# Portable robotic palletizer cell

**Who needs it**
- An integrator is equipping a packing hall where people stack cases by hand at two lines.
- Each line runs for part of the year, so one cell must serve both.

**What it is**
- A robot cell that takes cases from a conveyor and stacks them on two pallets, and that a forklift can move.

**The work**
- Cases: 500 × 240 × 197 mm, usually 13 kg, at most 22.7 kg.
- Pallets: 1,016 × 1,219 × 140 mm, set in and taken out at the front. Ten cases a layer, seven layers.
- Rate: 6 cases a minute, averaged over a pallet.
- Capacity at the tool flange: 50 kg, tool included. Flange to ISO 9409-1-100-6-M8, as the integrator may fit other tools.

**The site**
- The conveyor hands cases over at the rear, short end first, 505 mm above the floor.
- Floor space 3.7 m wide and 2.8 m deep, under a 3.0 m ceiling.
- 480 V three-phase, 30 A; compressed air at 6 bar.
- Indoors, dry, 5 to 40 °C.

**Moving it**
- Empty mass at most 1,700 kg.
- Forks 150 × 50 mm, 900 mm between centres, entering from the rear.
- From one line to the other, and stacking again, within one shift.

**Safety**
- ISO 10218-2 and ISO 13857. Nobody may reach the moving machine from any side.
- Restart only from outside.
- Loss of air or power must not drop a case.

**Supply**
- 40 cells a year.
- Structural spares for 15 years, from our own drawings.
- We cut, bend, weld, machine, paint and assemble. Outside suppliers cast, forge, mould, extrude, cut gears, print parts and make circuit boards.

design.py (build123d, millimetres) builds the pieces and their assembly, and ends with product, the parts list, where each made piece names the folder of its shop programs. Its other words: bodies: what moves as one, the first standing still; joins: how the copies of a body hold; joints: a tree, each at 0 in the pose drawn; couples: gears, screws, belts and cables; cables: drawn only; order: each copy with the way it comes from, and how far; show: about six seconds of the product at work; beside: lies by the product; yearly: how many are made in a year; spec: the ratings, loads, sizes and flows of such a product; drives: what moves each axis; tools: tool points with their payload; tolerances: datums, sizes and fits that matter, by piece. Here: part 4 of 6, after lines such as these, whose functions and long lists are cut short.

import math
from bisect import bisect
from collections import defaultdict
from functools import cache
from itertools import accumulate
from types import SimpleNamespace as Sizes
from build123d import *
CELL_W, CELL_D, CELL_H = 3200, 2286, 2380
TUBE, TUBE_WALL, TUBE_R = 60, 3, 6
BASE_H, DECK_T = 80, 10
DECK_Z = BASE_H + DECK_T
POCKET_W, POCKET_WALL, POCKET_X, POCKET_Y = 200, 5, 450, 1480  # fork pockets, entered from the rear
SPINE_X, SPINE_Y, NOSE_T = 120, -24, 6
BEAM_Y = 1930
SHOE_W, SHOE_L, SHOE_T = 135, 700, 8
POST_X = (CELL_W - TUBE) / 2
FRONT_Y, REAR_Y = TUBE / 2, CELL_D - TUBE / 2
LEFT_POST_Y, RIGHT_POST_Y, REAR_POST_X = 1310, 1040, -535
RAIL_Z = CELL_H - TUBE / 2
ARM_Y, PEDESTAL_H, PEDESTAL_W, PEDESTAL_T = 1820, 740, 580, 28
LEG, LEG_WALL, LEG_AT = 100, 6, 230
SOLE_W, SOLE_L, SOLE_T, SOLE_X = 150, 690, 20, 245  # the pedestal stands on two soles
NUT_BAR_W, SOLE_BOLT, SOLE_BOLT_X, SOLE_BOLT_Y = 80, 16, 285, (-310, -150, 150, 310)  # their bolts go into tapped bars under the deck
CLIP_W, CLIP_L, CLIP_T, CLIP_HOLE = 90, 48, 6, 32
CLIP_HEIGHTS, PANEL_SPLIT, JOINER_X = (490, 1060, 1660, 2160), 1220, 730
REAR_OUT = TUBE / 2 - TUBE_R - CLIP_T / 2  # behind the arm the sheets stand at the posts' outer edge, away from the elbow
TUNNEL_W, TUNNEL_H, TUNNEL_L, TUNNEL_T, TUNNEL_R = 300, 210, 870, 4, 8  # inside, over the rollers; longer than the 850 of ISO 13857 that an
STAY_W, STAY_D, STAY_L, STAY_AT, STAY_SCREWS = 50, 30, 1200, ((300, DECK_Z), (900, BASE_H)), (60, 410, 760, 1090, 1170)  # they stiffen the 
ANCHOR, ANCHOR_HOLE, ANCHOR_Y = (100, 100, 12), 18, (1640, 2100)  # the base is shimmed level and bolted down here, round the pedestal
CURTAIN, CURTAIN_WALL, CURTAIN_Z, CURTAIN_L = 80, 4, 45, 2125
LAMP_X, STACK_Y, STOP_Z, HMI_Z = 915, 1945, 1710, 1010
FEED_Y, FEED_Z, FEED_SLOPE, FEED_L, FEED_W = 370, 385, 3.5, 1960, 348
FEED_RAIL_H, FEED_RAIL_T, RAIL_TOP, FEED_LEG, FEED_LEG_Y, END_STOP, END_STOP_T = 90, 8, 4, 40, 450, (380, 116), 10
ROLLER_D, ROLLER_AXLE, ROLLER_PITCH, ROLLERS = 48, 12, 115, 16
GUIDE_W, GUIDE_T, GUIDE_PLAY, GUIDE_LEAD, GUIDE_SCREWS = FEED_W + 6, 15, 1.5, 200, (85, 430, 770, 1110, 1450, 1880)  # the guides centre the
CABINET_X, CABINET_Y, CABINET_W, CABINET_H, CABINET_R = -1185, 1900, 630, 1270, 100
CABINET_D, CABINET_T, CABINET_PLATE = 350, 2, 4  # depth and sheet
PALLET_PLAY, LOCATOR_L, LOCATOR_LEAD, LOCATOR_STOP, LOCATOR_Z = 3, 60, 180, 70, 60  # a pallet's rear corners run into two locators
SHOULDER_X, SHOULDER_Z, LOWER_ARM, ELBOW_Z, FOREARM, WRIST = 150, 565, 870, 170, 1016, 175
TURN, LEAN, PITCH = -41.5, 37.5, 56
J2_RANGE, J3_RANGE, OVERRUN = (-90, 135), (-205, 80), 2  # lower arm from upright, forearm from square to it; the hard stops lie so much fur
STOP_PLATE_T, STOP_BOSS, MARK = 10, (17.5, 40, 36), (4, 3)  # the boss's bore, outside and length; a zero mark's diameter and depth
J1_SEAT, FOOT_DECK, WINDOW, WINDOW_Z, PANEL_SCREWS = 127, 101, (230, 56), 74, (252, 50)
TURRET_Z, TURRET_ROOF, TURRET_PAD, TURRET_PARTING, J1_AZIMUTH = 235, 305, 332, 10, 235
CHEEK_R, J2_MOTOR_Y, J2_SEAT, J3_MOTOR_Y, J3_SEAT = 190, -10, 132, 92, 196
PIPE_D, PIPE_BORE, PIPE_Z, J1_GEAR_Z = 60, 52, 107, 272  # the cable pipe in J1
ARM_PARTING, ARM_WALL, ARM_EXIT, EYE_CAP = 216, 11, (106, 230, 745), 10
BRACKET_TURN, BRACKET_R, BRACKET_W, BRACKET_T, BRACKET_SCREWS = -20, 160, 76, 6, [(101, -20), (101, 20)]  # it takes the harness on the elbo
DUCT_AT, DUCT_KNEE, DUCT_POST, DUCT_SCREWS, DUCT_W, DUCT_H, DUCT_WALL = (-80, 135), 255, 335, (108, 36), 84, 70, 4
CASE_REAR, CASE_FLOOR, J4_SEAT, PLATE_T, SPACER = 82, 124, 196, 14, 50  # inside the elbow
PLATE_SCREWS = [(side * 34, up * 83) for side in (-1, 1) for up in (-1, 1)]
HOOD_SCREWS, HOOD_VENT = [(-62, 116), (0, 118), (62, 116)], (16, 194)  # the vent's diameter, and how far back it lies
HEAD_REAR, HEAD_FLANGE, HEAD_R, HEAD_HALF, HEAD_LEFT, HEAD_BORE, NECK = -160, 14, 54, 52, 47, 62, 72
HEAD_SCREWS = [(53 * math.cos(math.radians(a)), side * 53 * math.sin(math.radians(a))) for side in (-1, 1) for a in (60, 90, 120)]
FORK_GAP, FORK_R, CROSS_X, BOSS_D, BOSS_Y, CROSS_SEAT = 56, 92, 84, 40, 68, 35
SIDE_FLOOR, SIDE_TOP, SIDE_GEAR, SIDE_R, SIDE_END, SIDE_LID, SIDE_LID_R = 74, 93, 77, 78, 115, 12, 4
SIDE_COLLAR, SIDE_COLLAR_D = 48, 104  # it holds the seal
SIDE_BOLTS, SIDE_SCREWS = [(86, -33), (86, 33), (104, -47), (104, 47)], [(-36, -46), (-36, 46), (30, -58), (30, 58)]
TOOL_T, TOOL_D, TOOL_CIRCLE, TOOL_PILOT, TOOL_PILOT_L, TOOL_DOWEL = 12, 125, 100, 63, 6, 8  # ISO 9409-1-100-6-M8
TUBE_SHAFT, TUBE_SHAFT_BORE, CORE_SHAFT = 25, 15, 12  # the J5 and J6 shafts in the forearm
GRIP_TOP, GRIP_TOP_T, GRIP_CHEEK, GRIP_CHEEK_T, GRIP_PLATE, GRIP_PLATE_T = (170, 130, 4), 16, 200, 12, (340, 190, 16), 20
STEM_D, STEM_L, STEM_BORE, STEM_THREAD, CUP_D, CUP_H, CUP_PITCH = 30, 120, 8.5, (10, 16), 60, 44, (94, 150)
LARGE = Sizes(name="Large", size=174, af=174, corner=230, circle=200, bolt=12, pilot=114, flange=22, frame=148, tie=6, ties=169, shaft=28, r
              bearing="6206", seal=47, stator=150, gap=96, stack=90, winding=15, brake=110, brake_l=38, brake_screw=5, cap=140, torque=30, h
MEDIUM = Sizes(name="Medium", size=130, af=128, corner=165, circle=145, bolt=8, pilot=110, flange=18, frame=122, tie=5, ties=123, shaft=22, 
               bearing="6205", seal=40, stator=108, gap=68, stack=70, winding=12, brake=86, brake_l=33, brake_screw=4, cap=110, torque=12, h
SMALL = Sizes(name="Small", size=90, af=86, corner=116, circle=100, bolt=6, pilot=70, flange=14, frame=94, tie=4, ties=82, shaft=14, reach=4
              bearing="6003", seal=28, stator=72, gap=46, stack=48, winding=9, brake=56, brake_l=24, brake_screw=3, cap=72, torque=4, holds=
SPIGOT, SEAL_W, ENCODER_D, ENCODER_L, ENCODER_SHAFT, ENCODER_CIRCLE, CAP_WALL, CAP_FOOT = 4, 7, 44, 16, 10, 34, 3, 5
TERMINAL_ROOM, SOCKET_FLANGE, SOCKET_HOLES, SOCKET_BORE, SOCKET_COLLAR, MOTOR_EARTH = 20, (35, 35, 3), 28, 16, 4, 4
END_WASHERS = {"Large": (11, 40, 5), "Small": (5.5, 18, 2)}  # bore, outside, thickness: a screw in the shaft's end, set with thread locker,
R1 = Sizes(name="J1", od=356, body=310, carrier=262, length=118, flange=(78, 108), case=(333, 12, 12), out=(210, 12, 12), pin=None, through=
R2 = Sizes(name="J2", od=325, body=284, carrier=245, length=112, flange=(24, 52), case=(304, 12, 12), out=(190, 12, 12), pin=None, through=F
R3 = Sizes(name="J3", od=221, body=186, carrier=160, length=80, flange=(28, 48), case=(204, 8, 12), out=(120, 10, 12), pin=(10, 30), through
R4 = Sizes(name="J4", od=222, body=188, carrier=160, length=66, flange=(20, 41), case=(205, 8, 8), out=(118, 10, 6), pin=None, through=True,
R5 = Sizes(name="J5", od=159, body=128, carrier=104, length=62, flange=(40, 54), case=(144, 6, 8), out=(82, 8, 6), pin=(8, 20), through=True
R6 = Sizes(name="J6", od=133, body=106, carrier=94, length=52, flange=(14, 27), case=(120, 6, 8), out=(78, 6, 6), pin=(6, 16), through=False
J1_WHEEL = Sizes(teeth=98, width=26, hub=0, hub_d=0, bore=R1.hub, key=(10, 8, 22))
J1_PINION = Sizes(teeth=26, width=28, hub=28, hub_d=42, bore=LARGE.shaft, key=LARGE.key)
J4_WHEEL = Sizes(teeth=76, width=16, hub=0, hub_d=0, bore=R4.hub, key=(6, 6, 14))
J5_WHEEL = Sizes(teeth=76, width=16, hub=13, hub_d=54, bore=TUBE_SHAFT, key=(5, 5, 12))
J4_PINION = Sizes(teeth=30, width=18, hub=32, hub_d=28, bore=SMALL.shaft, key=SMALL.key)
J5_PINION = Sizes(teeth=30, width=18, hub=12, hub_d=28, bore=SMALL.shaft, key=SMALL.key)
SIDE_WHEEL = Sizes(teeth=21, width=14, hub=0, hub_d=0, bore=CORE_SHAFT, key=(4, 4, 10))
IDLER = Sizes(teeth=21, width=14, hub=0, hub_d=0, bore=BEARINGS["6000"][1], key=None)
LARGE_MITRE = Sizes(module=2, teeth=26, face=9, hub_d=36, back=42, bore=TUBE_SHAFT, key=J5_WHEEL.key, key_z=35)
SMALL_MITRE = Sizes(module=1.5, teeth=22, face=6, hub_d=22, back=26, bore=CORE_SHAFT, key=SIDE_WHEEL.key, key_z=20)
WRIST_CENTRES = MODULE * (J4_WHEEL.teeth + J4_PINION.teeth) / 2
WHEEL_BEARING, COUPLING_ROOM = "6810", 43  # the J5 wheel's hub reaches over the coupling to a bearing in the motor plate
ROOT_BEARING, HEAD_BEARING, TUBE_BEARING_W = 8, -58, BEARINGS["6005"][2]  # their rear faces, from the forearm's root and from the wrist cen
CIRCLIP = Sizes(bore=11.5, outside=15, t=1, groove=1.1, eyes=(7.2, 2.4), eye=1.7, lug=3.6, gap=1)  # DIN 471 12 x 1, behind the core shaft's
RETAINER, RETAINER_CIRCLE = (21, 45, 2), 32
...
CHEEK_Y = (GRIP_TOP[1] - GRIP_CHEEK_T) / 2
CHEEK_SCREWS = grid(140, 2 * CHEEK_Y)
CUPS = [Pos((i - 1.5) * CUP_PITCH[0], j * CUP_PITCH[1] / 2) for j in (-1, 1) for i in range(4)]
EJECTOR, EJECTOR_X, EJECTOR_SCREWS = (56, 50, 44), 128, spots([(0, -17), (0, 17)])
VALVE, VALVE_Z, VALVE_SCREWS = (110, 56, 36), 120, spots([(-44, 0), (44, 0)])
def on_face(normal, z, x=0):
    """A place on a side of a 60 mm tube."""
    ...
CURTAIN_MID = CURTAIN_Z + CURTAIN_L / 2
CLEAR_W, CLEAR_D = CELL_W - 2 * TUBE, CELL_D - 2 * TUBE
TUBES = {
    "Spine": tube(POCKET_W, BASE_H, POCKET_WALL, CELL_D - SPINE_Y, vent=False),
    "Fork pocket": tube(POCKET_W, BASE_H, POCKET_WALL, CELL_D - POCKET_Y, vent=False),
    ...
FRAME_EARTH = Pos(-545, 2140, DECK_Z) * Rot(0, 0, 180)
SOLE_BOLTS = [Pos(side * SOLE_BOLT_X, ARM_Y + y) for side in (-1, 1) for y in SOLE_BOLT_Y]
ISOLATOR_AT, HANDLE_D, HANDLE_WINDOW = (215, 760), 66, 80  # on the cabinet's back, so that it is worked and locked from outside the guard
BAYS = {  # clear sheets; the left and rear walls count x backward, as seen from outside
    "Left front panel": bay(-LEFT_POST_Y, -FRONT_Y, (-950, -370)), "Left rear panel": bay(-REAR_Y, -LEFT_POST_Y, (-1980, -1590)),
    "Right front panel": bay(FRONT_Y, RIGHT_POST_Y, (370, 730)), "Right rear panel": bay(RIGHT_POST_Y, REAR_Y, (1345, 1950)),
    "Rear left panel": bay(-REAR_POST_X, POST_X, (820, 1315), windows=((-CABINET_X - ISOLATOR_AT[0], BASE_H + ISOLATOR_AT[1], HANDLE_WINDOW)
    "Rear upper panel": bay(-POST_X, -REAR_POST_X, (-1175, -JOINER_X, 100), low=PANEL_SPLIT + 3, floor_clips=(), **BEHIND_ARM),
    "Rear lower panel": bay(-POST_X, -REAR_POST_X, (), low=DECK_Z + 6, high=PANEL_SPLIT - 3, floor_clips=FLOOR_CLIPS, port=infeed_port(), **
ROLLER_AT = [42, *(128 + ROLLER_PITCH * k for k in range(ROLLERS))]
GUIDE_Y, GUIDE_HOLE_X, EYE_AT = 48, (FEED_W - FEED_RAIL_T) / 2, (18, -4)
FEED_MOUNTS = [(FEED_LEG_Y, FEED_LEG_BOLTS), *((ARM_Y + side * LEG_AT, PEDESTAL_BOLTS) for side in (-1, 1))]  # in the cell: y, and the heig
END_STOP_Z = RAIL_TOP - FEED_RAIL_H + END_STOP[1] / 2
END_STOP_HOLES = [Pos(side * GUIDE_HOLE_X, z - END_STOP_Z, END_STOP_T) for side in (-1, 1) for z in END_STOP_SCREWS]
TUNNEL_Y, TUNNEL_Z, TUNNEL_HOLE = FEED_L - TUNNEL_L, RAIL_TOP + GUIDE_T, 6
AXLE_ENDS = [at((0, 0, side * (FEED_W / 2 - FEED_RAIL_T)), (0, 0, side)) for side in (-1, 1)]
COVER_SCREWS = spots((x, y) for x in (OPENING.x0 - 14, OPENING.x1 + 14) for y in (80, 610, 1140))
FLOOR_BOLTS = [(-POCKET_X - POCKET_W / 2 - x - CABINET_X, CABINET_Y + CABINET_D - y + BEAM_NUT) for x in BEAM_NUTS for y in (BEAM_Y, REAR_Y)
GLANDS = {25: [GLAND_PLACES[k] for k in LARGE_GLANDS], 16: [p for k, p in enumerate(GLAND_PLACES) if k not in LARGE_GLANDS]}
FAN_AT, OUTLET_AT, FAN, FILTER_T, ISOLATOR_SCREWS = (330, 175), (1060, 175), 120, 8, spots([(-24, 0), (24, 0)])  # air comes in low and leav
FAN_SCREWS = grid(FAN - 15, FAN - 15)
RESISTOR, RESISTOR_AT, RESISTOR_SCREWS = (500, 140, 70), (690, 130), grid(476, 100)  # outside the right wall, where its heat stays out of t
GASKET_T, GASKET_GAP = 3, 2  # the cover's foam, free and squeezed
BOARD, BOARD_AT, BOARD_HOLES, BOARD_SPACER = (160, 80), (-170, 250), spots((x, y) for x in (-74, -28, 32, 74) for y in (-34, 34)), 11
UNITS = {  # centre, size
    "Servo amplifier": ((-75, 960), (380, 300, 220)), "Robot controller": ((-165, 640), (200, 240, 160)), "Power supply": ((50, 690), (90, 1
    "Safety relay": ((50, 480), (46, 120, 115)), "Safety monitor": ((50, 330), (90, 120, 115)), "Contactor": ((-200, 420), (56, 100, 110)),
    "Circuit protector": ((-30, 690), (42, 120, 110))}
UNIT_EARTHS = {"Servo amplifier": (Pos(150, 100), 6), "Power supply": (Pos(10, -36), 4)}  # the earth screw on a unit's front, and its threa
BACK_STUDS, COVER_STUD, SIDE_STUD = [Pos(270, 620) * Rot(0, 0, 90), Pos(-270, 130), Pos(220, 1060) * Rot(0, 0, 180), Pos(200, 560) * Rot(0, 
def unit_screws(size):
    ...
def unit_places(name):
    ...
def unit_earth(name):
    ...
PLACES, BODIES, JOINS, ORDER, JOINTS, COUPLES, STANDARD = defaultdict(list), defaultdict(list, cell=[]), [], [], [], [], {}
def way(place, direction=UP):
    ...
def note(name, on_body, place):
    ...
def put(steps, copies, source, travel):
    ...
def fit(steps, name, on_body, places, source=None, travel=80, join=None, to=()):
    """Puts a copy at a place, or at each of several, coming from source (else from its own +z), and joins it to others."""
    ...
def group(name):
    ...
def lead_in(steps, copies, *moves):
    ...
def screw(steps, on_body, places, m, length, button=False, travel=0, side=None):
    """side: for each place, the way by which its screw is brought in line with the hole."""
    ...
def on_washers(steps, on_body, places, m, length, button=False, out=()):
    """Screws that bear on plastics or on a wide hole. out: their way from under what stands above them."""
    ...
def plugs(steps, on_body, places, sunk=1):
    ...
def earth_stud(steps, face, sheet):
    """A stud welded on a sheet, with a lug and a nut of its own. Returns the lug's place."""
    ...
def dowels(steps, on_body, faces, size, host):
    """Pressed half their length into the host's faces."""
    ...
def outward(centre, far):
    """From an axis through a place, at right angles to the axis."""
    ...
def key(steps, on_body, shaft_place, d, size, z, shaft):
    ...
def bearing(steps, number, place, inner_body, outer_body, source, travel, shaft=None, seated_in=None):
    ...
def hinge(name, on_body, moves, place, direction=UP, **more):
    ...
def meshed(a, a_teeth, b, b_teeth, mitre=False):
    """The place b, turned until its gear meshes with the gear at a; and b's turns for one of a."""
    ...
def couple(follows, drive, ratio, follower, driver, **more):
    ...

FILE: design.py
def motor(axis, m, place, on_body, turned=None, pinion=None, plug=0, turns_on=None):
    """Builds a motor on the bench. turned: the place of its shaft; pinion: name, height and sizes of its gear; plug: how far its socket is turned."""
    z, n, rotor_body, turned = motor_levels(m), m.name, f"{axis} rotor", turned or place
    front, rear = way(place), way(place, DOWN)
    steps = group(rotor_body)
    shaft = fit(steps, f"{n} motor shaft", rotor_body, turned)
    rotor = fit(steps, f"{n} rotor", rotor_body, turned, rear, m.frame + 100, "press", shaft)
    rings = [bearing(steps, m.bearing, place * Pos(0, 0, height), rotor_body, on_body, source, 110, shaft)[1] for height, source in ((z.front_bearing, front), (z.rear_bearing, rear))]
    steps = group(f"{axis} shield")
    shield = fit(steps, f"{n} motor shield", on_body, place)
    fit(steps, "Motor earth lug", on_body, lug := place * earth_place(m), travel=10)
    screw(steps, on_body, [lug * Pos(0, 0, LUG_T)], MOTOR_EARTH, screw_length(LUG_T, MOTOR_EARTH))
    steps = group(f"{axis} motor")
    frame = fit(steps, f"{n} motor frame", on_body, place)
    stator = fit(steps, f"{n} stator", on_body, place, rear, m.frame + 10, "glue", frame)
    flange = fit(steps, f"{n} motor flange", on_body, place, travel=10)
    screw(steps, on_body, on(place * Pos(0, 0, -m.tie - 0.5), ties(m)), m.tie, screw_length(m.flange - m.tie - 0.5, m.tie))
    put(steps, [f"@{rotor_body}"], rear, m.frame + m.flange + m.reach + 10)
    fit(steps, f"{n} shaft seal", on_body, place * Pos(0, 0, SPIGOT - SEAL_W), travel=m.reach + 10, join="press", to=flange)
    key(steps, rotor_body, turned, m.shaft, m.key, z.key, shaft)
    gear = pinion and fit(steps, pinion[0], rotor_body, turned * Pos(0, 0, pinion[1]), travel=m.reach + 5, join="press", to=shaft)  # warm, while the shaft's rear end can be backed up
    if pinion:
        fit(steps, f"{n} end washer", rotor_body, washer := turned * Pos(0, 0, pinion[1] + bore_ends(pinion[2])[1]), travel=20)
        screw(steps, rotor_body, [washer * Pos(0, 0, END_WASHERS[n][2])], m.end_thread[0], screw_length(END_WASHERS[n][2], m.end_thread[0]))
    put(steps, [f"@{axis} shield"], rear, 90)
    screw(steps, on_body, on(place * at((0, 0, z.shield), DOWN), ties(m)), m.tie, screw_length(z.rear - z.shield, m.tie))
    JOINS.extend([[rings[0], flange, "press"], [rings[1], shield, "press"]])
    brake, disc = note(f"{n} brake", on_body, place), note(f"{n} brake disc", rotor_body, turned)
    put(steps, [brake, disc], rear, 60)
    screw(steps, on_body, on(place * Pos(0, 0, z.encoder + m.brake_screw + 0.5), [p * Rot(180, 0, 0) for p in brake_screws(m)]), m.brake_screw, screw_length(m.brake_l - m.brake_screw - 0.5, m.brake_screw))
    back = place * at((0, 0, z.encoder), DOWN)
    encoder, code_disc = note("Encoder", on_body, back), note("Encoder disc", rotor_body, back)
    put(steps, [encoder, code_disc], rear, 30)
    JOINS.extend([[disc, shaft, "press"], [code_disc, shaft, "glue"]])
    screw(steps, on_body, on(back * Pos(0, 0, ENCODER_L), circle(ENCODER_CIRCLE, 2)), 3, 20)
    cap = fit(steps, f"{n} motor cap", on_body, place, rear, 70)
    screw(steps, on_body, on(place * at((0, 0, z.shield - CAP_FOOT), DOWN), cap_screws(m)), m.brake_screw, screw_length(CAP_FOOT, m.brake_screw))
    fit(steps, "Motor socket", on_body, socket := place * socket_place(m) * Rot(0, 0, plug), travel=10)
    screw(steps, on_body, on(socket * Pos(0, 0, SOCKET_FLANGE[2]), grid(SOCKET_HOLES, SOCKET_HOLES)), 3, screw_length(SOCKET_FLANGE[2], 3))
    hinge(rotor_body, turns_on or on_body, rotor_body, place)
    return Sizes(axis=axis, m=m, place=place, body=on_body, stator=stator, rotor=rotor, shaft=shaft, gear=gear, socket=socket)


def mount(steps, drive, under=0, on_wing=False):
    """on_wing: its outer bolts go on through the motor plate into the elbow."""
    m = drive.m
    put(steps, [f"@{drive.axis} motor"], way(drive.place, DOWN), m.reach + 30)
    for bolt in on(drive.place * at((0, 0, -m.flange), DOWN), motor_bolts(m)):
        through = PLATE_T + 1 if on_wing and abs((ELBOW.inverse() * bolt).position.Y) > WRIST_CENTRES else 0
        screw(steps, drive.body, [bolt], m.bolt, max(n for n in LENGTHS if n <= m.flange + under + through + 0.5 * m.bolt + 8))


def reducer(r, case_place, case_body, carrier_place, carrier_body, input_place, input_body):
    """A reducer as it is bought, with its O-ring; the steps that follow add its gear."""
    z, n, steps = reducer_levels(r), f"{r.name} reducer", group(f"{r.name} reducer")
    parts = [note(f"{n} case", case_body, case_place), note(f"{n} carrier", carrier_body, carrier_place), note(f"{n} input", input_body, input_place),
             *(note(f"{n} bearing", carrier_body, carrier_place * Pos(0, 0, h)) for h in (z.land, r.length - z.land)),
             *(note(f"{n} disc", carrier_body, carrier_place * Pos(0, 0, 2 * z.land + 0.5 + k * z.room / 2)) for k in range(2))]
    put(steps, parts, UP, 10)
    fit(steps, f"{r.name} O ring", case_body, case_place * Pos(0, 0, z.groove), way(case_place, DOWN if r is R5 else UP), r.length)
    if r.name in INPUT_KEYS:
        key(steps, input_body, input_place, r.hub, *INPUT_KEYS[r.name], parts[2])
    if r.pin:
        dowels(steps, carrier_body, [carrier_place * out_pin(r) * Rot(180, 0, 0)], r.pin, parts[1])
    return Sizes(case=parts[0], carrier=parts[1], input=parts[2], steps=steps)


def bolt_case(steps, r, place, on_body, length, side=None, stop=False):
    """stop: a stop plate goes under the bolts."""
    flange, under = place * at((0, 0, r.flange[0]), DOWN), STOP_PLATE_T * stop
    if stop:
        fit(steps, f"{r.name} stop plate", on_body, flange, travel=40)
    screw(steps, on_body, on(flange * Pos(0, 0, under), case_bolts(r)), r.case[1], length + under, side=side)


# ---- the links' places
FOOT = Pos(0, ARM_Y, PEDESTAL_H) * Rot(0, 0, -90)
TURRET = FOOT * Rot(0, 0, TURN)
ARM = TURRET * Pos(SHOULDER_X, 0, SHOULDER_Z) * Rot(0, LEAN, 0)
ELBOW = ARM * Pos(0, 0, LOWER_ARM) * Rot(0, PITCH - LEAN, 0)
FORE = ELBOW * Pos(J4_SEAT, 0, ELBOW_Z)
HEAD = ELBOW * Pos(FOREARM, 0, ELBOW_Z)
FORK = HEAD * Rot(0, 90 - PITCH, 0)
TOOL = Pos((FORK * Pos(WRIST - TOOL_T, 0, 0)).position) * Rot(180, 0, 0)
GRIPPER = TOOL * Pos(0, 0, TOOL_T)
# The ranges are the bare arm's. In the cell the safety monitor holds it inside zones that keep it off the guard; the zones are left out
hinge("J1", "cell", "turret", TURRET, range=[-180 - TURN, 180 - TURN])
hinge("J2", "turret", "lower arm", ARM, LEFT, range=[end - LEAN for end in J2_RANGE])
hinge("J3", "lower arm", "elbow", ELBOW, LEFT, range=[end - PITCH + LEAN for end in J3_RANGE])  # this is its share against the lower arm
hinge("J4", "elbow", "forearm", FORE, AHEAD, range=[-360, 360])
hinge("J5", "forearm", "wrist", FORK, LEFT, range=[-125 - 90 + PITCH, 125 - 90 + PITCH])
hinge("J6", "wrist", "tool", TOOL, range=[-360, 360])


def build_wrist():
    """The wrist with its two long shafts. Returns the copies that the elbow's drives go on."""
    side, right, ahead = way(HEAD, LEFT), way(HEAD, RIGHT), way(HEAD, AHEAD)
    along = lambda x: ELBOW * at((x, 0, ELBOW_Z), AHEAD, LEFT)
    apex = HEAD * at((0, 0, 0), BACK, LEFT)
    j5_cross, j5_ratio = meshed(apex, LARGE_MITRE.teeth, HEAD * at((0, 0, 0), RIGHT), LARGE_MITRE.teeth, True)
    first, first_ratio = meshed(apex, SMALL_MITRE.teeth, HEAD * at((0, 0, 0), LEFT), SMALL_MITRE.teeth, True)
    middle, middle_ratio = meshed(first, SIDE_WHEEL.teeth, FORK * at((CROSS_X / 2, 0, 0), LEFT), IDLER.teeth)
    second, second_ratio = meshed(middle, IDLER.teeth, FORK * at((CROSS_X, 0, 0), LEFT), SIDE_WHEEL.teeth)
    last, last_ratio = meshed(second, SMALL_MITRE.teeth, FORK * at((CROSS_X, 0, 0), AHEAD), SMALL_MITRE.teeth, True)

    tube_place, core_place = along(J5_GEAR_X - 1), along(CORE_SHAFT_X)
    steps = group("core shaft")
    core_shaft = fit(steps, "Core shaft", "J6 rotor", core_place)
    key(steps, "J6 rotor", core_place, CORE_SHAFT, SMALL_MITRE.key, CORE_SHAFT_KEYS[1], core_shaft)
    j6_pinion = fit(steps, "Small mitre gear", "J6 rotor", apex, ahead, 20, "press", core_shaft)
    fit(steps, "Thrust washer", "J6 rotor", apex * Pos(0, 0, SMALL_MITRE.back), travel=CORE_SHAFT_L)
    steps = group("tube shaft")
    tube_shaft = fit(steps, "Tube shaft", "J5 shaft", tube_place)
    fit(steps, "Shaft bush", "J5 shaft", tube_place * Pos(0, 0, TUBE_SHAFT_L / 2), ahead, TUBE_SHAFT_L / 2 + 10, "glue", tube_shaft)  # it keeps the core shaft from whirling
    fit(steps, "Needle bearing", "J5 shaft", tube_place * Pos(0, 0, 1), -ahead, 15, "press", tube_shaft)
    fit(steps, "Needle bearing", "J5 shaft", tube_place * Pos(0, 0, TUBE_SHAFT_L - NEEDLE[2] - 1), ahead, 15, "press", tube_shaft)
    fit(steps, "Tube circlip", "J5 shaft", tube_place * Pos(0, 0, TUBE_CLIP_Z[1]), ahead, 40, "snap", tube_shaft)
    tube_ring = bearing(steps, "6005", HEAD * at((HEAD_BEARING, 0, 0), AHEAD), "J5 shaft", "forearm", ahead, 40, tube_shaft)[1]
    fit(steps, "Distance ring", "J5 shaft", apex * Pos(0, 0, LARGE_MITRE.back), ahead, 25)
    key(steps, "J5 shaft", tube_place, TUBE_SHAFT, J5_WHEEL.key, TUBE_SHAFT_KEYS[1], tube_shaft)

    cross = []
    for name, place, outer_body in (("first cross shaft", first, "forearm"), ("second cross shaft", second, "wrist")):
        steps = group(name)
        shaft = fit(steps, "Cross shaft", name, place)
        rings = [bearing(steps, "6901", place * Pos(0, 0, z), name, outer_body, source, 35, shaft)[1] for z, source in zip(CROSS_BEARINGS, (right, side))]
        for z, source in ((SMALL_MITRE.back, right), (BOSS_Y, side)):
            fit(steps, "Cross shaft ring", name, place * Pos(0, 0, z), source, 30)
        for z in CROSS_KEYS:
            key(steps, name, place, CORE_SHAFT, SIDE_WHEEL.key, z, shaft)
        cross.append(Sizes(name=name, place=place, shaft=shaft, rings=rings))

    j5_output = HEAD * HEAD_RIGHT
    j5_case = FORK * HEAD_RIGHT
    j5 = reducer(R5, j5_case, "wrist", j5_output, "forearm", j5_cross * Pos(0, 0, HEAD_HALF), "J5 input")
    j5_wheel = fit(j5.steps, "Large mitre gear", "J5 input", j5_cross, side, 25, "press", j5.input)
    j6_case = FORK * at((WRIST - TOOL_T, 0, 0), BACK, LEFT)
    j6 = reducer(R6, j6_case, "wrist", TOOL * Rot(180, 0, 0), "tool", last * at((0, 0, WRIST - TOOL_T - CROSS_X), DOWN), "J6 input")
    j6_wheel = fit(j6.steps, "Small mitre gear", "J6 input", last, UP, 20, "press", j6.input)

    steps = group("fork")
    fork = fit(steps, "Wrist fork", "wrist", FORK)
    cross[1].mitre = fit(steps, "Small mitre gear", cross[1].name, second, DOWN, 90, "press", cross[1].shaft)
    put(steps, ["@second cross shaft"], side, 70)
    put(steps, ["@J6 reducer"], DOWN, 60)
    bolt_case(steps, R6, j6_case, "wrist", 25)
    plugs(steps, "wrist", [FORK * port.place for port in FORK_PORTS])

    steps = group("side case")
    case = fit(steps, "Side case", "wrist", FORK * Rot(-90, 0, 0))
    pin = fit(steps, "Idler pin", "wrist", FORK * at((CROSS_X / 2, 0, 0), LEFT), join="press", to=case)
    side_ring = bearing(steps, "6908", HEAD * at((0, FORK_GAP, 0), LEFT), "forearm", "wrist", right, 30, seated_in=case)[0]
    fit(steps, "Side seal", "wrist", FORK * at((0, SIDE_COLLAR, 0), LEFT), right, 15, "press", case)

    steps = group("idler")
    idler = fit(steps, "Idler gear", "idler", middle * Pos(0, 0, SIDE_GEAR))
    bearing(steps, "6000", middle * Pos(0, 0, IDLER_BEARING), "wrist", "idler", right, 15, pin, idler)

    steps = group("wrist")
    head = fit(steps, "Wrist head", "forearm", HEAD)
    plugs(steps, "forearm", on(HEAD, HEAD_PORTS))
    fit(steps, "Seal sleeve", "forearm", HEAD * at((0, HEAD_LEFT, 0), LEFT), travel=30, join="press", to=head)
    fit(steps, "Tube seal", "forearm", HEAD * at((HEAD_SEAL, 0, 0), AHEAD), travel=130, join="press", to=head)
    put(steps, ["@tube shaft"], ahead, 1030)  # a thin sleeve takes the seals' lips over the keyseat and the rear groove
    fit(steps, "Head circlip", "forearm", HEAD * at((HEAD_CLIP_X, 0, 0), AHEAD), ahead, 110, "snap", head)
    j5_pinion = fit(steps, "Large mitre gear", "J5 shaft", apex, ahead, 110, "press", tube_shaft)  # warm, while the shaft's rear end can be backed up
    put(steps, ["@core shaft"], ahead, 1030)
    fit(steps, "Thrust washer", "J6 rotor", core_place * Pos(0, 0, CIRCLIP_Z + CIRCLIP.t), -ahead, 25)
    fit(steps, "Circlip", "J6 rotor", core_place * Pos(0, 0, CIRCLIP_Z), -ahead, 25, "snap", core_shaft)
    cross[0].mitre = fit(steps, "Small mitre gear", cross[0].name, first, ahead, 90, "press", cross[0].shaft)
    put(steps, ["@first cross shaft"], side, 70)
    fit(steps, "Sealing cap", "forearm", HEAD * at((36, 0, 0), AHEAD), travel=30, join="press", to=head)
    put(steps, ["@fork"], right, 160)
    put(steps, ["@J5 reducer"], right, 90)
    screw(steps, "forearm", on(j5_output * Pos(0, 0, reducer_levels(R5).bolt_seat), out_bolts(R5)), R5.out[1], 70)
    fit(steps, "Wrist cover", "wrist", cover := j5_case * Pos(0, 0, R5.flange[1]))
    screw(steps, "wrist", on(cover * Pos(0, 0, WRIST_COVER_T - 6.5), case_bolts(R5)), R5.case[1], 35)
    plugs(steps, "wrist", [cover * COVER_PORT])
    put(steps, ["@side case"], side, 50)
    fit(steps, "Bearing retainer", "forearm", retainer := HEAD * BOSS_TOP, travel=30)
    screw(steps, "forearm", on(retainer * Pos(0, 0, RETAINER[2]), circle(RETAINER_CIRCLE, 3)), 3, 8, travel=30)
    for c in cross:
        c.spur = fit(steps, "Side gear", c.name, c.place * Pos(0, 0, SIDE_GEAR), travel=30, join="press", to=c.shaft)
    put(steps, ["@idler"], side, 30)  # a sleeve through the gear's lip bears on the inner ring
    fit(steps, "Side lid", "wrist", lid := FORK * at((0, SIDE_TOP, 0), LEFT))
    screw(steps, "wrist", on(lid * Pos(0, 0, SIDE_LID - 6.5), spots(SIDE_BOLTS)), 6, 55)
    screw(steps, "wrist", on(lid * Pos(0, 0, SIDE_LID - 6.5), spots(SIDE_SCREWS)), 6, 16)
    plugs(steps, "wrist", on(lid, LID_PORTS))
    fit(steps, "Tool flange", "tool", TOOL)
    screw(steps, "tool", on(TOOL * Pos(0, 0, TOOL_T - 6.5), out_bolts(R6)), R6.out[1], 16)
    JOINS.extend([ring, casting, "press"] for casting, rings in ((head, [tube_ring, side_ring, *cross[0].rings]), (fork, cross[1].rings)) for ring in rings)

    for name, on_body, place in (("J5 input", "wrist", j5_cross), ("J5 shaft", "forearm", apex), ("J6 input", "wrist", last), ("second cross shaft", "wrist", second),
                                 ("idler", "wrist", middle), ("first cross shaft", "forearm", first)):
        hinge(name, on_body, name, place)
    couple("J5 input", "J5", R5.ratio + 1, j5.input, j5.carrier, unit=True)
    couple("J5 shaft", "J5 input", j5_ratio * R5.ratio / (R5.ratio + 1), j5_pinion, j5_wheel)  # the mitres run 1:1 in the head; the input's angle counts from the fork, which turns too
    couple("J6 input", "J6", R6.ratio, j6.input, j6.carrier, unit=True)
    couple("second cross shaft", "J6 input", last_ratio, cross[1].mitre, j6_wheel)
    couple("idler", "second cross shaft", second_ratio, idler, cross[1].spur)
    couple("first cross shaft", "idler", middle_ratio, cross[0].spur, idler)  # J5 adds its own angle, as it carries the idler round
    couple("J6 rotor", "first cross shaft", -first_ratio, j6_pinion, cross[0].mitre)
    return Sizes(tube=tube_shaft, tube_place=tube_place, core=core_shaft, core_place=core_place, along=along)


def build_upper_arm():
    w = build_wrist()
    back = way(ELBOW, BACK)
    motor_at = lambda y, setback=0, x=RIGHT: ELBOW * at((CASE_REAR - PLATE_T - setback, y, ELBOW_Z), AHEAD, x)
    j4_place, j5_place, j6_place = motor_at(WRIST_CENTRES, x=LEFT), motor_at(-WRIST_CENTRES), motor_at(0, SPACER)
    face = CASE_REAR - PLATE_T
    j4_turned, j4_ratio = meshed(w.along(J4_GEAR_X), J4_WHEEL.teeth, j4_place, J4_PINION.teeth)
    j5_turned, j5_ratio = meshed(w.along(J5_GEAR_X), J5_WHEEL.teeth, j5_place, J5_PINION.teeth)
    m3 = motor("J3", MEDIUM, ELBOW * J3_MOTOR, "elbow", plug=-90)
    m4 = motor("J4", SMALL, j4_place, "elbow", j4_turned, ("J4 pinion", J4_GEAR_X - 1 - face, J4_PINION))
    m5 = motor("J5", SMALL, j5_place, "elbow", j5_turned, ("J5 pinion", J5_GEAR_X - 1 - face, J5_PINION))
    m6 = motor("J6", SMALL, j6_place, "elbow", w.along(face - SPACER), turns_on="forearm")  # its rotor runs in the motor on the elbow; it lies on the J4 axis and its angle counts from the forearm
    root, j3_case = FORE * FOREARM_ROOT, ELBOW * at((0, J3_SEAT, 0), RIGHT)
    j4 = reducer(R4, root, "elbow", root, "forearm", root, "J4 input")
    j4_wheel = fit(j4.steps, "J4 wheel", "J4 input", w.along(J4_GEAR_X), back, 30, "press", j4.input)  # on the bench, while the input's far end can be backed up
    j3 = reducer(R3, j3_case, "elbow", ARM * at((0, J3_SEAT, LOWER_ARM), RIGHT), "lower arm", ELBOW * at((0, J3_SEAT, 0), RIGHT, DOWN), "J3 rotor")

    steps = group("upper arm")
    put(steps, ["@wrist"], UP, 10)
    forearm = fit(steps, "Forearm", "forearm", FORE, back, 820)
    screw(steps, "forearm", on(HEAD * at((HEAD_REAR + HEAD_FLANGE, 0, 0), AHEAD, LEFT), spots(HEAD_SCREWS)), 8, 30, side=outward(root, 150))
    fit(steps, "Tube seal", "forearm", root * Pos(0, 0, -ROOT_SEAL), back, 160, "press", forearm)
    fit(steps, "Tube circlip", "J5 shaft", w.tube_place * Pos(0, 0, TUBE_CLIP_Z[0]), back, 160, "snap", w.tube)
    bearing(steps, "6005", root * Pos(0, 0, -ROOT_CLIP_X), "J5 shaft", "forearm", back, 160, w.tube)
    put(steps, ["@J4 reducer"], back, 150)
    screw(steps, "forearm", on(root * Pos(0, 0, reducer_levels(R4).bolt_seat), out_bolts(R4)), R4.out[1], 75, travel=115)
    elbow = fit(steps, "Elbow", "elbow", ELBOW, back, 120)
    bolt_case(steps, R4, root, "elbow", 35, outward(root, 150))
    fit(steps, "Wheel sleeve", "J5 shaft", w.along(J5_GEAR_X + J5_WHEEL.width), back, 150)
    key(steps, "J5 shaft", w.tube_place, TUBE_SHAFT, J5_WHEEL.key, TUBE_SHAFT_KEYS[0], w.tube)
    key(steps, "J6 rotor", w.core_place, CORE_SHAFT, SMALL_MITRE.key, CORE_SHAFT_KEYS[0], w.core)
    j5_wheel = fit(steps, "J5 wheel", "J5 shaft", w.along(J5_GEAR_X), back, 50, "press", w.tube)
    bearing(steps, WHEEL_BEARING, w.along(J5_GEAR_X - J5_WHEEL.hub), "J5 shaft", "elbow", back, 30, j5_wheel)
    fit(steps, "Coupling", "J6 rotor", w.along(COUPLING_X), back, 30, "press", w.core)
    dowels(steps, "elbow", on(ELBOW * CASE_BACK, PLATE_DOWELS), PLATE_DOWEL, elbow)
    fit(steps, "Motor plate", "elbow", plate := ELBOW * CASE_BACK, travel=50)
    screw(steps, "elbow", on(plate * Pos(0, 0, PLATE_T - 6.5), spots(PLATE_SCREWS)), 6, 16)
    plugs(steps, "elbow", on(plate, PLATE_PORTS))
    plugs(steps, "elbow", on(ELBOW, J3_PORTS), sunk=4)
    mount(steps, m4, on_wing=True)
    mount(steps, m5, on_wing=True)
    fit(steps, "Motor spacer", "elbow", j6_place, back, 60)
    mount(steps, m6, SPACER)
    put(steps, ["@J3 reducer"], way(ELBOW, LEFT), 70)
    bolt_case(steps, R3, j3_case, "elbow", 35, stop=True)
    bracket = fit(steps, "Harness bracket", "elbow", ELBOW * BRACKET, travel=20)
    screw(steps, "elbow", on(ELBOW * BRACKET * Pos(0, 0, BRACKET_T), spots(BRACKET_SCREWS)), 6, 16)
    fit(steps, "Grommet", "elbow", ELBOW * BRACKET * Pos(BRACKET_R, 0, BRACKET_T), travel=25, join="press", to=bracket)
    mount(steps, m3)
    fit(steps, "Hood", "elbow", hood := ELBOW * at((CASE_REAR, 0, ELBOW_Z), BACK, RIGHT), travel=HOOD_L)
    screw(steps, "elbow", on(hood * Pos(0, 0, HOOD_LIP), spots(HOOD_SCREWS)), 5, 16)
    fit(steps, "Hose saddle", "forearm", on(FORE, SADDLES))
    screw(steps, "forearm", [FORE * p * Pos(0, 0, 7) for p in SADDLES], 6, 16, True)

    hinge("J4 input", "elbow", "J4 input", w.along(J4_GEAR_X))
    couple("J3 rotor", "J3", -R3.ratio, j3.input, j3.carrier, unit=True)
    couple("J4 input", "J4", R4.ratio, j4.input, j4.carrier, unit=True)
    couple("J4 rotor", "J4 input", j4_ratio, m4.gear, j4_wheel)
    couple("J5 rotor", "J5 shaft", -j5_ratio, m5.gear, j5_wheel)  # J4 adds its own angle, as it carries the J5 shaft round
    return [m3, m4, m5, m6]


CONNECTORS = FOOT * FOOT_PANEL

def build_arm():
    upper = build_upper_arm()
    side = way(TURRET, LEFT)
    j1_case, j2_case = TURRET * Pos(0, 0, J1_SEAT), TURRET * at((SHOULDER_X, J2_SEAT, SHOULDER_Z), RIGHT)
    j1_turned, j1_ratio = meshed(j1_case, J1_WHEEL.teeth, TURRET * J1_MOTOR, J1_PINION.teeth)
    m1 = motor("J1", LARGE, TURRET * J1_MOTOR, "turret", j1_turned, ("J1 pinion", TURRET_PAD - J1_GEAR_Z - J1_WHEEL.width - 1, J1_PINION), plug=90)
    m2 = motor("J2", LARGE, TURRET * J2_MOTOR, "turret", plug=-90)
    j1 = reducer(R1, j1_case, "turret", FOOT * Pos(0, 0, J1_SEAT), "cell", j1_case, "J1 input")
    j1_wheel = fit(j1.steps, "J1 wheel", "J1 input", TURRET * Pos(0, 0, J1_GEAR_Z), travel=40, join="press", to=j1.input)
    j2 = reducer(R2, j2_case, "turret", ARM * at((0, J2_SEAT, 0), RIGHT), "lower arm", TURRET * at((SHOULDER_X, J2_SEAT, SHOULDER_Z), RIGHT, DOWN), "J2 rotor")

    steps = group("connector plate")
    foot_lug = earth_stud(steps, CONNECTORS * PLATE_STUD, fit(steps, "Connector plate", "cell", CONNECTORS))
    for union, name, nut in ((AIR_UNION, "Air bulkhead", "Bulkhead nut"), (GREASE_UNION, "Grease nipple", "Nipple nut")):
        fit(steps, name, "cell", CONNECTORS * union.place * Pos(0, 0, PANEL_SHEET), travel=union.inside + 2)
        fit(steps, nut, "cell", CONNECTORS * union.place * Rot(180, 0, 0), travel=union.inside + 2)

    steps = group("foot")
    foot = fit(steps, "Foot", "cell", FOOT)
    pipe = fit(steps, "Cable pipe", "cell", FOOT, travel=40, join="press", to=foot)
    fit(steps, "Grease adapter", "cell", FOOT * FOOT_PORT, travel=20)
    fit(steps, "Grommet", "cell", FOOT * FOOT_UNDER.place, travel=20, join="press", to=foot)
    put(steps, ["@connector plate"], way(CONNECTORS), 80)
    screw(steps, "cell", on(face := CONNECTORS * Pos(0, 0, PANEL_SHEET), grid(*PANEL_SCREWS)), 5, 12, True)
    fit(steps, "Base connector", "cell", face * Pos(PLUG_AT, 0))
    screw(steps, "cell", on(face * Pos(PLUG_AT, 0, 4), PLUG_SCREWS), 4, 8)
    fit(steps, "Battery case", "cell", face * Pos(BATTERY_AT, 0))
    screw(steps, "cell", on(face * Pos(BATTERY_AT, 0, 4), BATTERY_SCREWS), 4, 8)

    steps = group("duct")
    fit(steps, "Duct post", "turret", TURRET, UP, 15, "glue", fit(steps, "Duct trough", "turret", TURRET))

    steps = group("arm")
    turret = fit(steps, "Turret", "turret", TURRET)
    fit(steps, "Pipe seal", "turret", TURRET * Pos(0, 0, TURRET_ROOF), DOWN, 150, "press", turret)
    put(steps, ["@J1 reducer"], DOWN, 130)
    bolt_case(steps, R1, j1_case, "turret", 50)
    put(steps, ["@foot"], DOWN, 230)
    screw(steps, "cell", on(FOOT * FOOT_UNDER.place, out_bolts(R1)), R1.out[1], 45)
    fit(steps, "Grommet", "cell", FOOT * Pos(0, 0, PIPE_TOP), travel=30, join="press", to=pipe)
    plugs(steps, "turret", on(TURRET, J1_PORTS))
    plugs(steps, "turret", on(TURRET, J2_PORTS))
    mount(steps, m1)
    put(steps, ["@J2 reducer"], side, 100)
    bolt_case(steps, R2, j2_case, "turret", 50, stop=True)
    fit(steps, "Stop boss", "turret", TURRET * J2_STOP)
    screw(steps, "turret", [TURRET * J2_STOP * Pos(0, 0, STOP_BOSS[2])], 16, 55)
    mount(steps, m2)
    lower_arm = fit(steps, "Lower arm", "lower arm", ARM, side, 40)
    fit(steps, "Arm grommet", "lower arm", ARM * ARM_PORT, travel=25, join="press", to=lower_arm)
    put(steps, ["@upper arm"], -side, 40)
    for (hub, r), length, name in zip(HUBS, (55, 40), ("Shoulder", "Elbow")):
        screw(steps, "lower arm", on(ARM * at((0, hub.floor, hub.z), LEFT), out_bolts(r)), r.out[1], length)
        fit(steps, f"{name} sealing cap", "lower arm", ARM * at((0, hub.floor - EYE_CAP, hub.z), LEFT), travel=hub.face - hub.floor + 20, join="press", to=lower_arm)
        fit(steps, f"{name} cover", "lower arm", cover := ARM * at((0, hub.face, hub.z), LEFT), travel=20)
        screw(steps, "lower arm", on(cover * Pos(0, 0, COVER_RIM), circle(hub.circle, 6)), 5, 12, True)
    put(steps, ["@duct"], side, 250)
    on_washers(steps, "turret", on(TURRET * DUCT * Pos(0, 0, DUCT_FOOT), grid(*DUCT_SCREWS)), 6, 20, out=((0, 0, DUCT_H + 16), way(TURRET, BACK) * 300))

    hinge("J1 input", "turret", "J1 input", j1_case)
    couple("J1 input", "J1", -(R1.ratio + 1), j1.input, j1.carrier, unit=True)
    couple("J1 rotor", "J1 input", j1_ratio, m1.gear, j1_wheel)
    couple("J2 rotor", "J2", R2.ratio, j2.input, j2.carrier, unit=True)
    return [m1, m2, *upper], foot_lug


GRIP_DECK = GRIPPER * Pos(0, 0, GRIP_TOP_T + GRIP_CHEEK)
CHEEKS = [GRIPPER * at((0, side * (CHEEK_Y - GRIP_CHEEK_T / 2), GRIP_TOP_T + GRIP_CHEEK / 2), (0, side, 0), (-side, 0, 0)) for side in (1, -1)]
VALVE_PLACE = CHEEKS[0] * Pos(0, VALVE_Z - GRIP_CHEEK / 2, GRIP_CHEEK_T)
EJECTORS = [GRIP_DECK * at((side * EJECTOR_X, 0, 0), DOWN) for side in (-1, 1)]
FITTINGS = [GRIP_DECK * p * Rot(180, 0, 0) for p in CUPS]


def build_gripper():
    steps = group("gripper")
    fit(steps, "Gripper plate", "tool", GRIP_DECK)
    fit(steps, "Cup stem", "tool", on(GRIP_DECK * Pos(0, 0, GRIP_PLATE_T), CUPS))
    fit(steps, "Stem fitting", "tool", FITTINGS)
    fit(steps, "Suction cup", "tool", on(GRIP_DECK * Pos(0, 0, GRIP_PLATE_T + STEM_L), CUPS))
    for place in CHEEKS:
        fit(steps, "Gripper cheek", "tool", place, UP)
    screw(steps, "tool", on(GRIP_DECK * Pos(0, 0, GRIP_PLATE_T - 6.5), CHEEK_SCREWS), 6, 25)
    fit(steps, "Ejector", "tool", EJECTORS)
    screw(steps, "tool", [place * Pos(0, 0, 8) * p for place in EJECTORS for p in EJECTOR_SCREWS], 5, 20)
    fit(steps, "Gripper top", "tool", GRIPPER, UP)
    screw(steps, "tool", on(GRIPPER * at((0, 0, 6.5), DOWN), CHEEK_SCREWS), 6, 20)
    fit(steps, "Valve", "tool", VALVE_PLACE)
    screw(steps, "tool", on(VALVE_PLACE * Pos(0, 0, 8), VALVE_SCREWS), 5, 16)


FEED = Pos(0, FEED_Y, FEED_Z) * Rot(FEED_SLOPE, 0, 0)
FEED_RAILS = [FEED * at((x, 0, 0), AHEAD, LEFT) for x in (-FEED_W / 2, FEED_W / 2 - FEED_RAIL_T)]
REAR_POST = at((REAR_POST_X, REAR_Y, CELL_H - TUBE), DOWN, LEFT)  # a middle post upside down, so that its rivet nuts take the regulator outside the guard
WALLS = {"Left": at((-POST_X, 0, 0), BACK, RIGHT), "Right": at((POST_X, 0, 0), AHEAD, LEFT), "Rear": at((0, REAR_Y, 0), LEFT, BACK)}


def lying(origin, direction):
    return at(origin, direction, tuple(Vector(UP).cross(Vector(direction))))


def build_frame():
    """Base and guard frame are one weldment: MIG fillets all round, painted afterwards."""
    def weld(name, place, *to, source=UP, travel=100):
        return fit(ORDER, name, "cell", place, source, travel, "weld", to)

    mid, sides = BASE_H / 2, (-1, 1)
    spine = weld("Spine", lying((-SPINE_X, SPINE_Y, mid), LEFT))
    nose = weld("Nose plate", at((0, SPINE_Y, mid), RIGHT), spine, source=RIGHT)
    other = weld("Spine", lying((SPINE_X, SPINE_Y, mid), LEFT), nose)
    deck = weld("Deck", Pos(0, 0, BASE_H), spine, other)
    posts, under_cabinet, sills, rear_beams = {}, [], {}, {}
    for s in sides:
        weld("Nut bar", Pos(s * SOLE_BOLT_X, ARM_Y, BASE_H - SOLE_T), deck, source=(s, 0, 0), travel=400)
        weld("Chain eye", at((s * (SPINE_X + POCKET_W / 2), CELL_D, mid), (s, 0, 0)), other if s > 0 else spine, source=(s, 0, 0), travel=20)
        pocket = weld("Fork pocket", lying((s * POCKET_X, POCKET_Y, mid), LEFT), deck, source=(s, 0, 0), travel=300)
        beams = [weld("Cross beam", lying((s * (POCKET_X + POCKET_W / 2), y, mid), (s, 0, 0)), pocket, source=(s, 0, 0)) for y in (BEAM_Y, REAR_Y)]
        under_cabinet += beams * (s * CABINET_X > 0)
        rear_beams[s] = beams[1]
        for y in ANCHOR_Y:
            weld("Anchor plate", Pos(s * (POCKET_X + POCKET_W / 2), y) * Rot(0, 0, 90 - 90 * s), pocket, source=(s, 0, 0), travel=20)
        sill = sills[s] = weld("Side sill", lying((s * POST_X, TUBE, mid), LEFT), beams[0])
        posts[s, REAR_Y] = weld("Rear post", Pos(s * POST_X, REAR_Y), sill, beams[1])
        posts[s, FRONT_Y] = weld("Front post", Pos(s * POST_X, FRONT_Y), sill)
        weld("Shoe", Pos(s * CLEAR_W / 2, 0, SHOE_T * (s > 0)) * Rot(0, 90 + 90 * s, 0), sill, posts[s, FRONT_Y])
        weld("Pallet locator", Pos(0, 0, LOCATOR_Z + DECK_T * (s < 0)) * Rot(0, 90 - 90 * s, 0), sill)
        y = LEFT_POST_Y if s < 0 else RIGHT_POST_Y
        posts[s, y] = weld("Side post", Pos(s * POST_X, y, BASE_H), sill)
    feed_legs = [weld("Infeed leg", Pos(s * (LEG_AT + (FEED_LEG - LEG) / 2), FEED_LEG_Y, DECK_Z) * Rot(0, 0, 90 - 90 * s), deck) for s in sides]
    floor = lambda wall, x, z: deck if z == DECK_Z else (rear_beams if wall == "Rear" else sills)[math.copysign(1, x)]
    stays = [weld("Stay", Pos(x, REAR_Y + REAR_OUT + (CLIP_T - STAY_D) / 2, z), floor("Rear", x, z)) for x, z in STAY_AT]
    centre, rear = weld("Middle post", Pos(0, FRONT_Y, DECK_Z), deck), weld("Middle post", REAR_POST, deck)
    front_rail = weld("Long rail", lying((-CLEAR_W / 2, FRONT_Y, RAIL_Z), AHEAD), centre, posts[-1, FRONT_Y], posts[1, FRONT_Y])
    rails = {"Rear": weld("Long rail", lying((-CLEAR_W / 2, REAR_Y, RAIL_Z), AHEAD), rear, posts[-1, REAR_Y], posts[1, REAR_Y])}
    for s, wall in zip(sides, ("Left", "Right")):
        rails[wall] = weld("Side rail", lying((s * POST_X, TUBE, RAIL_Z), LEFT), *(post for (side, _), post in posts.items() if side == s))
    uprights = [*posts.values(), rear]
    for name, b in BAYS.items():
        wall = name.split()[0]
        for clip in b.clips:
            place = WALLS[wall] * clip * Pos(0, 0, b.out - CLIP_T / 2)
            nearest = min(uprights, key=lambda post: math.dist(tuple(place_of(post).position)[:2], tuple(place.position)[:2]))
            z = round(place.position.Z)
            weld("Panel clip", place, rails[wall] if z > CLIP_HEIGHTS[-1] else nearest if z > DECK_Z else floor(wall, place.position.X, z), source=way(place, LEFT), travel=20)
    for s in sides:
        for y in (FRONT_Y, REAR_Y):
            fit(ORDER, "Tube cap", "cell", Pos(s * POST_X, y, CELL_H), travel=20, join="press", to=posts[s, y])
    rivet_nuts(ORDER, (*under_cabinet, *feed_legs, *stays, posts[-1, FRONT_Y], posts[1, FRONT_Y], posts[-1, LEFT_POST_Y], centre, rear, front_rail, rails["Left"]))


def build_pedestal():
    """A weldment of its own, small enough for the router: its top is faced, tapped and reamed before it is bolted to the deck."""
    steps = group("pedestal")
    top, legs = fit(steps, "Pedestal top", "cell", Pos(0, ARM_Y, PEDESTAL_H - PEDESTAL_T)), []
    for s in (-1, 1):
        side = Pos(0, ARM_Y, DECK_Z) * Rot(0, 0, 90 - 90 * s)
        legs += [fit(steps, "Pedestal leg", "cell", side * Pos(LEG_AT, y, SOLE_T), DOWN, 20, "weld", top) for y in (-LEG_AT, LEG_AT)]
        fit(steps, "Pedestal sole", "cell", side * Pos(SOLE_X, 0), DOWN, 20, "weld", legs[-2:])
    dowels(steps, "cell", on(FOOT, FOOT_DOWELS), FOOT_DOWEL, top)
    rivet_nuts(steps, legs)
    put(ORDER, ["@pedestal"], UP, CELL_H)
    screw(ORDER, "cell", on(Pos(0, 0, DECK_Z + SOLE_T), SOLE_BOLTS), SOLE_BOLT, 2 * SOLE_T + DECK_T)


def build_infeed():
    """The track is screwed together on the bench, so that its axles set its width; it slides in from the rear, and is bolted to the legs over shims."""
    steps, (first, second) = group("infeed"), FEED_RAILS
    places = [FEED * at((0, y, -ROLLER_D / 2), AHEAD) for y in ROLLER_AT]
    fit(steps, "Infeed rail", "cell", first)
    for k, place in enumerate(places):
        put(steps, [note("Roller axle", "cell", place), note("Roller", f"roller {k + 1}", place)], AHEAD, 20)
        hinge(f"roller {k + 1}", "cell", f"roller {k + 1}", place)
    screw(steps, "cell", [place * AXLE_ENDS[0] * Pos(0, 0, FEED_RAIL_T) for place in places], 6, 16, True)
    fit(steps, "Infeed rail", "cell", second, AHEAD, 20)
    screw(steps, "cell", [place * AXLE_ENDS[1] * Pos(0, 0, FEED_RAIL_T) for place in places], 6, 16, True)
    fit(steps, "Guide", "cell", [FEED * Pos(0, 0, RAIL_TOP + GUIDE_T * (s < 0)) * Rot(0, 90 - 90 * s, 0) for s in (-1, 1)], way(FEED), 20)
    fit(steps, "Tunnel", "cell", FEED * Pos(0, TUNNEL_Y, TUNNEL_Z), travel=20)
    for under, length in ((0, 25), (TUNNEL_T, 30)):
        on_washers(steps, "cell", [FEED * Pos(s * GUIDE_HOLE_X, y, TUNNEL_Z + under) for s in (-1, 1) for y in GUIDE_SCREWS if (y > TUNNEL_Y) == (under > 0)], 4, length)
    put(ORDER, ["@infeed"], way(FEED, LEFT), FEED_L + 100)
    for s in (-1, 1):
        fit(ORDER, "Shim pack", "cell", [at((s * FEED_W / 2, y, sum(heights) / 2), (s, 0, 0), (0, s, 0)) for y, heights in FEED_MOUNTS], DOWN, 110)
        bolts = [at((s * (FEED_W / 2 - FEED_RAIL_T), y, z), (-s, 0, 0)) for y, heights in FEED_MOUNTS for z in heights]
        on_washers(ORDER, "cell", bolts, 6, 30, out=((-s * 35, 0, 0), (0, 0, -200), (0, -CELL_D, 0)))
    fit(ORDER, "End stop", "cell", stop := FEED * at((0, 0, END_STOP_Z), RIGHT), travel=20)
    screw(ORDER, "cell", on(stop, END_STOP_HOLES), 4, 20, True)


def rivet_nuts(steps, members):
    for member in members:
        t = TUBES[member.rpartition("-")[0]]
        fit(steps, f"Rivet nut M{t.m}", "cell", on(place_of(member), t.nuts), travel=20, join="crimp", to=member)


def place_of(copy):
    name, _, number = copy.rpartition("-")
    return PLACES[name][int(number) - 1]


CABINET = at((CABINET_X, CABINET_Y + CABINET_D, BASE_H), RIGHT)
BOARD_PLACE = CABINET * Pos(*BOARD_AT, CABINET_PLATE + BOARD_SPACER)


def on_side(y, z, inside=False):
    """A place on the cabinet's right wall; its x points up."""
    return CABINET * at((CABINET_W / 2 - CABINET_T * inside, y, z), BACK if inside else AHEAD, LEFT)


def build_cabinet():
    """Returns the places of the earth lugs: the mains', then both ends of the cover's, the frame's, the amplifier's and the supply's wire."""
    steps = group("cabinet")
    shell = fit(steps, "Cabinet shell", "cell", CABINET)
    floor = fit(steps, "Cabinet floor", "cell", CABINET * Pos(0, CABINET_PLATE) * Rot(90, 0, 0), DOWN, 20, "weld", shell)
    side_lug = earth_stud(steps, on_side(*SIDE_STUD) * Rot(0, 0, 180), shell)
    back = fit(steps, "Cabinet back", "cell", CABINET, LEFT, 20, "weld", (shell, floor))
    back_lugs = [earth_stud(steps, place, back) for place in on(CABINET * Pos(0, 0, CABINET_PLATE), BACK_STUDS)]
    front = fit(steps, "Cabinet front", "cell", CABINET * Pos(0, 0, CABINET_D - CABINET_PLATE), RIGHT, 20, "weld", (shell, floor))
    for m, places in GLANDS.items():
        fit(steps, f"Cable gland M{m}", "cell", [on_side(y, z) for y, z in places], travel=20)
        lead_in(steps, [note(f"Gland nut M{m}", "cell", on_side(y, z, True)) for y, z in places], (-340, 0, 0), (0, -400, 0))
    steps = ORDER
    put(steps, ["@cabinet"], UP, 50)
    screw(steps, "cell", [CABINET * at((x, CABINET_PLATE, z), LEFT) for x, z in FLOOR_BOLTS], 6, 20, travel=100, side=lambda place: (0, -450, 0))
    lead_in(steps, [note("Fan", "cell", on_side(*FAN_AT, True))], (-340, 0, 0), (0, -320, 0))
    for centre in (FAN_AT, OUTLET_AT):
        fit(steps, "Fan filter", "cell", on_side(*centre), travel=20)
        screw(steps, "cell", on(on_side(*centre) * Pos(0, 0, FILTER_T), FAN_SCREWS), 4, 20, True)
    lead_in(steps, [note("Nut M4", "cell", place) for place in on(on_side(*OUTLET_AT, True), FAN_SCREWS)], (-340, 0, 0), (0, -400, 0))
    fit(steps, "Rivet nut M5", "cell", on(on_side(*RESISTOR_AT), RESISTOR_SCREWS), travel=20, join="crimp", to=shell)
    fit(steps, "Braking resistor", "cell", on_side(*RESISTOR_AT), travel=20)
    screw(steps, "cell", on(on_side(*RESISTOR_AT) * Pos(0, 0, 2), RESISTOR_SCREWS), 5, 16)
    outside = CABINET * at((*ISOLATOR_AT, 0), DOWN)
    lead_in(steps, [isolator := note("Isolator", "cell", CABINET * Pos(*ISOLATOR_AT, CABINET_PLATE))], (0, -60, 0), (-240, 0, 0), (0, -340, 0))
    screw(steps, "cell", on(outside, ISOLATOR_SCREWS), 4, 12, True)
    fit(steps, "Isolator handle", "cell", outside, travel=30, join="press", to=isolator)
    for name, (_, size) in UNITS.items():
        fit(steps, name, "cell", on(CABINET, unit_places(name)), travel=CABINET_D + 10)
        screw(steps, "cell", [CABINET * place * Pos(0, 0, 4) * p for place in unit_places(name) for p in unit_screws(size)], 4, 8)
    unit_lugs = [CABINET * unit_places(name)[0] * unit_earth(name) for name in UNIT_EARTHS]
    for lug, name, (_, m) in zip(unit_lugs, ("Earth lug", "Motor earth lug"), UNIT_EARTHS.values()):
        fit(steps, name, "cell", lug, travel=CABINET_D)
        screw(steps, "cell", [lug * Pos(0, 0, LUG_T)], m, screw_length(LUG_T, m), travel=CABINET_D)
    fit(steps, "Board spacer", "cell", on(BOARD_PLACE * Pos(0, 0, -BOARD_SPACER), BOARD_HOLES), travel=CABINET_D + 10)
    fit(steps, "Brake board", "cell", BOARD_PLACE, travel=CABINET_D + 10)
    screw(steps, "cell", on(BOARD_PLACE * Pos(0, 0, 1.6), BOARD_HOLES), 3, 16)
    fit(steps, "Earth lug", "cell", FRAME_EARTH, travel=20)
    screw(steps, "cell", [FRAME_EARTH * Pos(0, 0, LUG_T)], 6, 10)
    fit(steps, "Cover gasket", "cell", CABINET * Pos(0, 0, CABINET_D), travel=20, join="glue", to=front)
    steps, inside = group("cover"), CABINET * Pos(0, 0, CABINET_D + GASKET_GAP)
    cover_lug = earth_stud(steps, inside * COVER_STUD * Rot(180, 0, 0), fit(steps, "Cabinet cover", "cell", inside))
    put(ORDER, ["@cover"], RIGHT, 30)
    screw(ORDER, "cell", on(inside * Pos(0, 0, CABINET_T), COVER_SCREWS), 4, 8, True)
    return [*back_lugs[:2], cover_lug, side_lug, FRAME_EARTH, back_lugs[2], unit_lugs[0], back_lugs[3], unit_lugs[1]]


CHANNELS = [Pos(s * CELL_W / 2, -CURTAIN / 2, CURTAIN_MID) * Rot(0, 90 + 90 * s, 0) for s in (-1, 1)]
LAMPS = [Pos(s * LAMP_X, FRONT_Y, CELL_H) for s in (-1, 1)]
STACK = Pos(-POST_X, STACK_Y, CELL_H) * Rot(0, 0, 90)
STOP = at((TUBE / 2, FRONT_Y, STOP_Z), AHEAD, UP)
TOUCH = at((-CELL_W / 2, LEFT_POST_Y, HMI_Z), BACK, RIGHT)
PHOTO_EYE = FEED_RAILS[0] * Pos(*EYE_AT) * Rot(0, 180, 0)
AIR_UNIT = REAR_POST * on_face(AHEAD, STOP_Z - DECK_Z)
MAINS_PLUG = at((-480, CELL_D + 90, 34), AHEAD)
LAMP_H, LENS_H, STACK_H, STACK_LENS = 40, 62, 130, 110
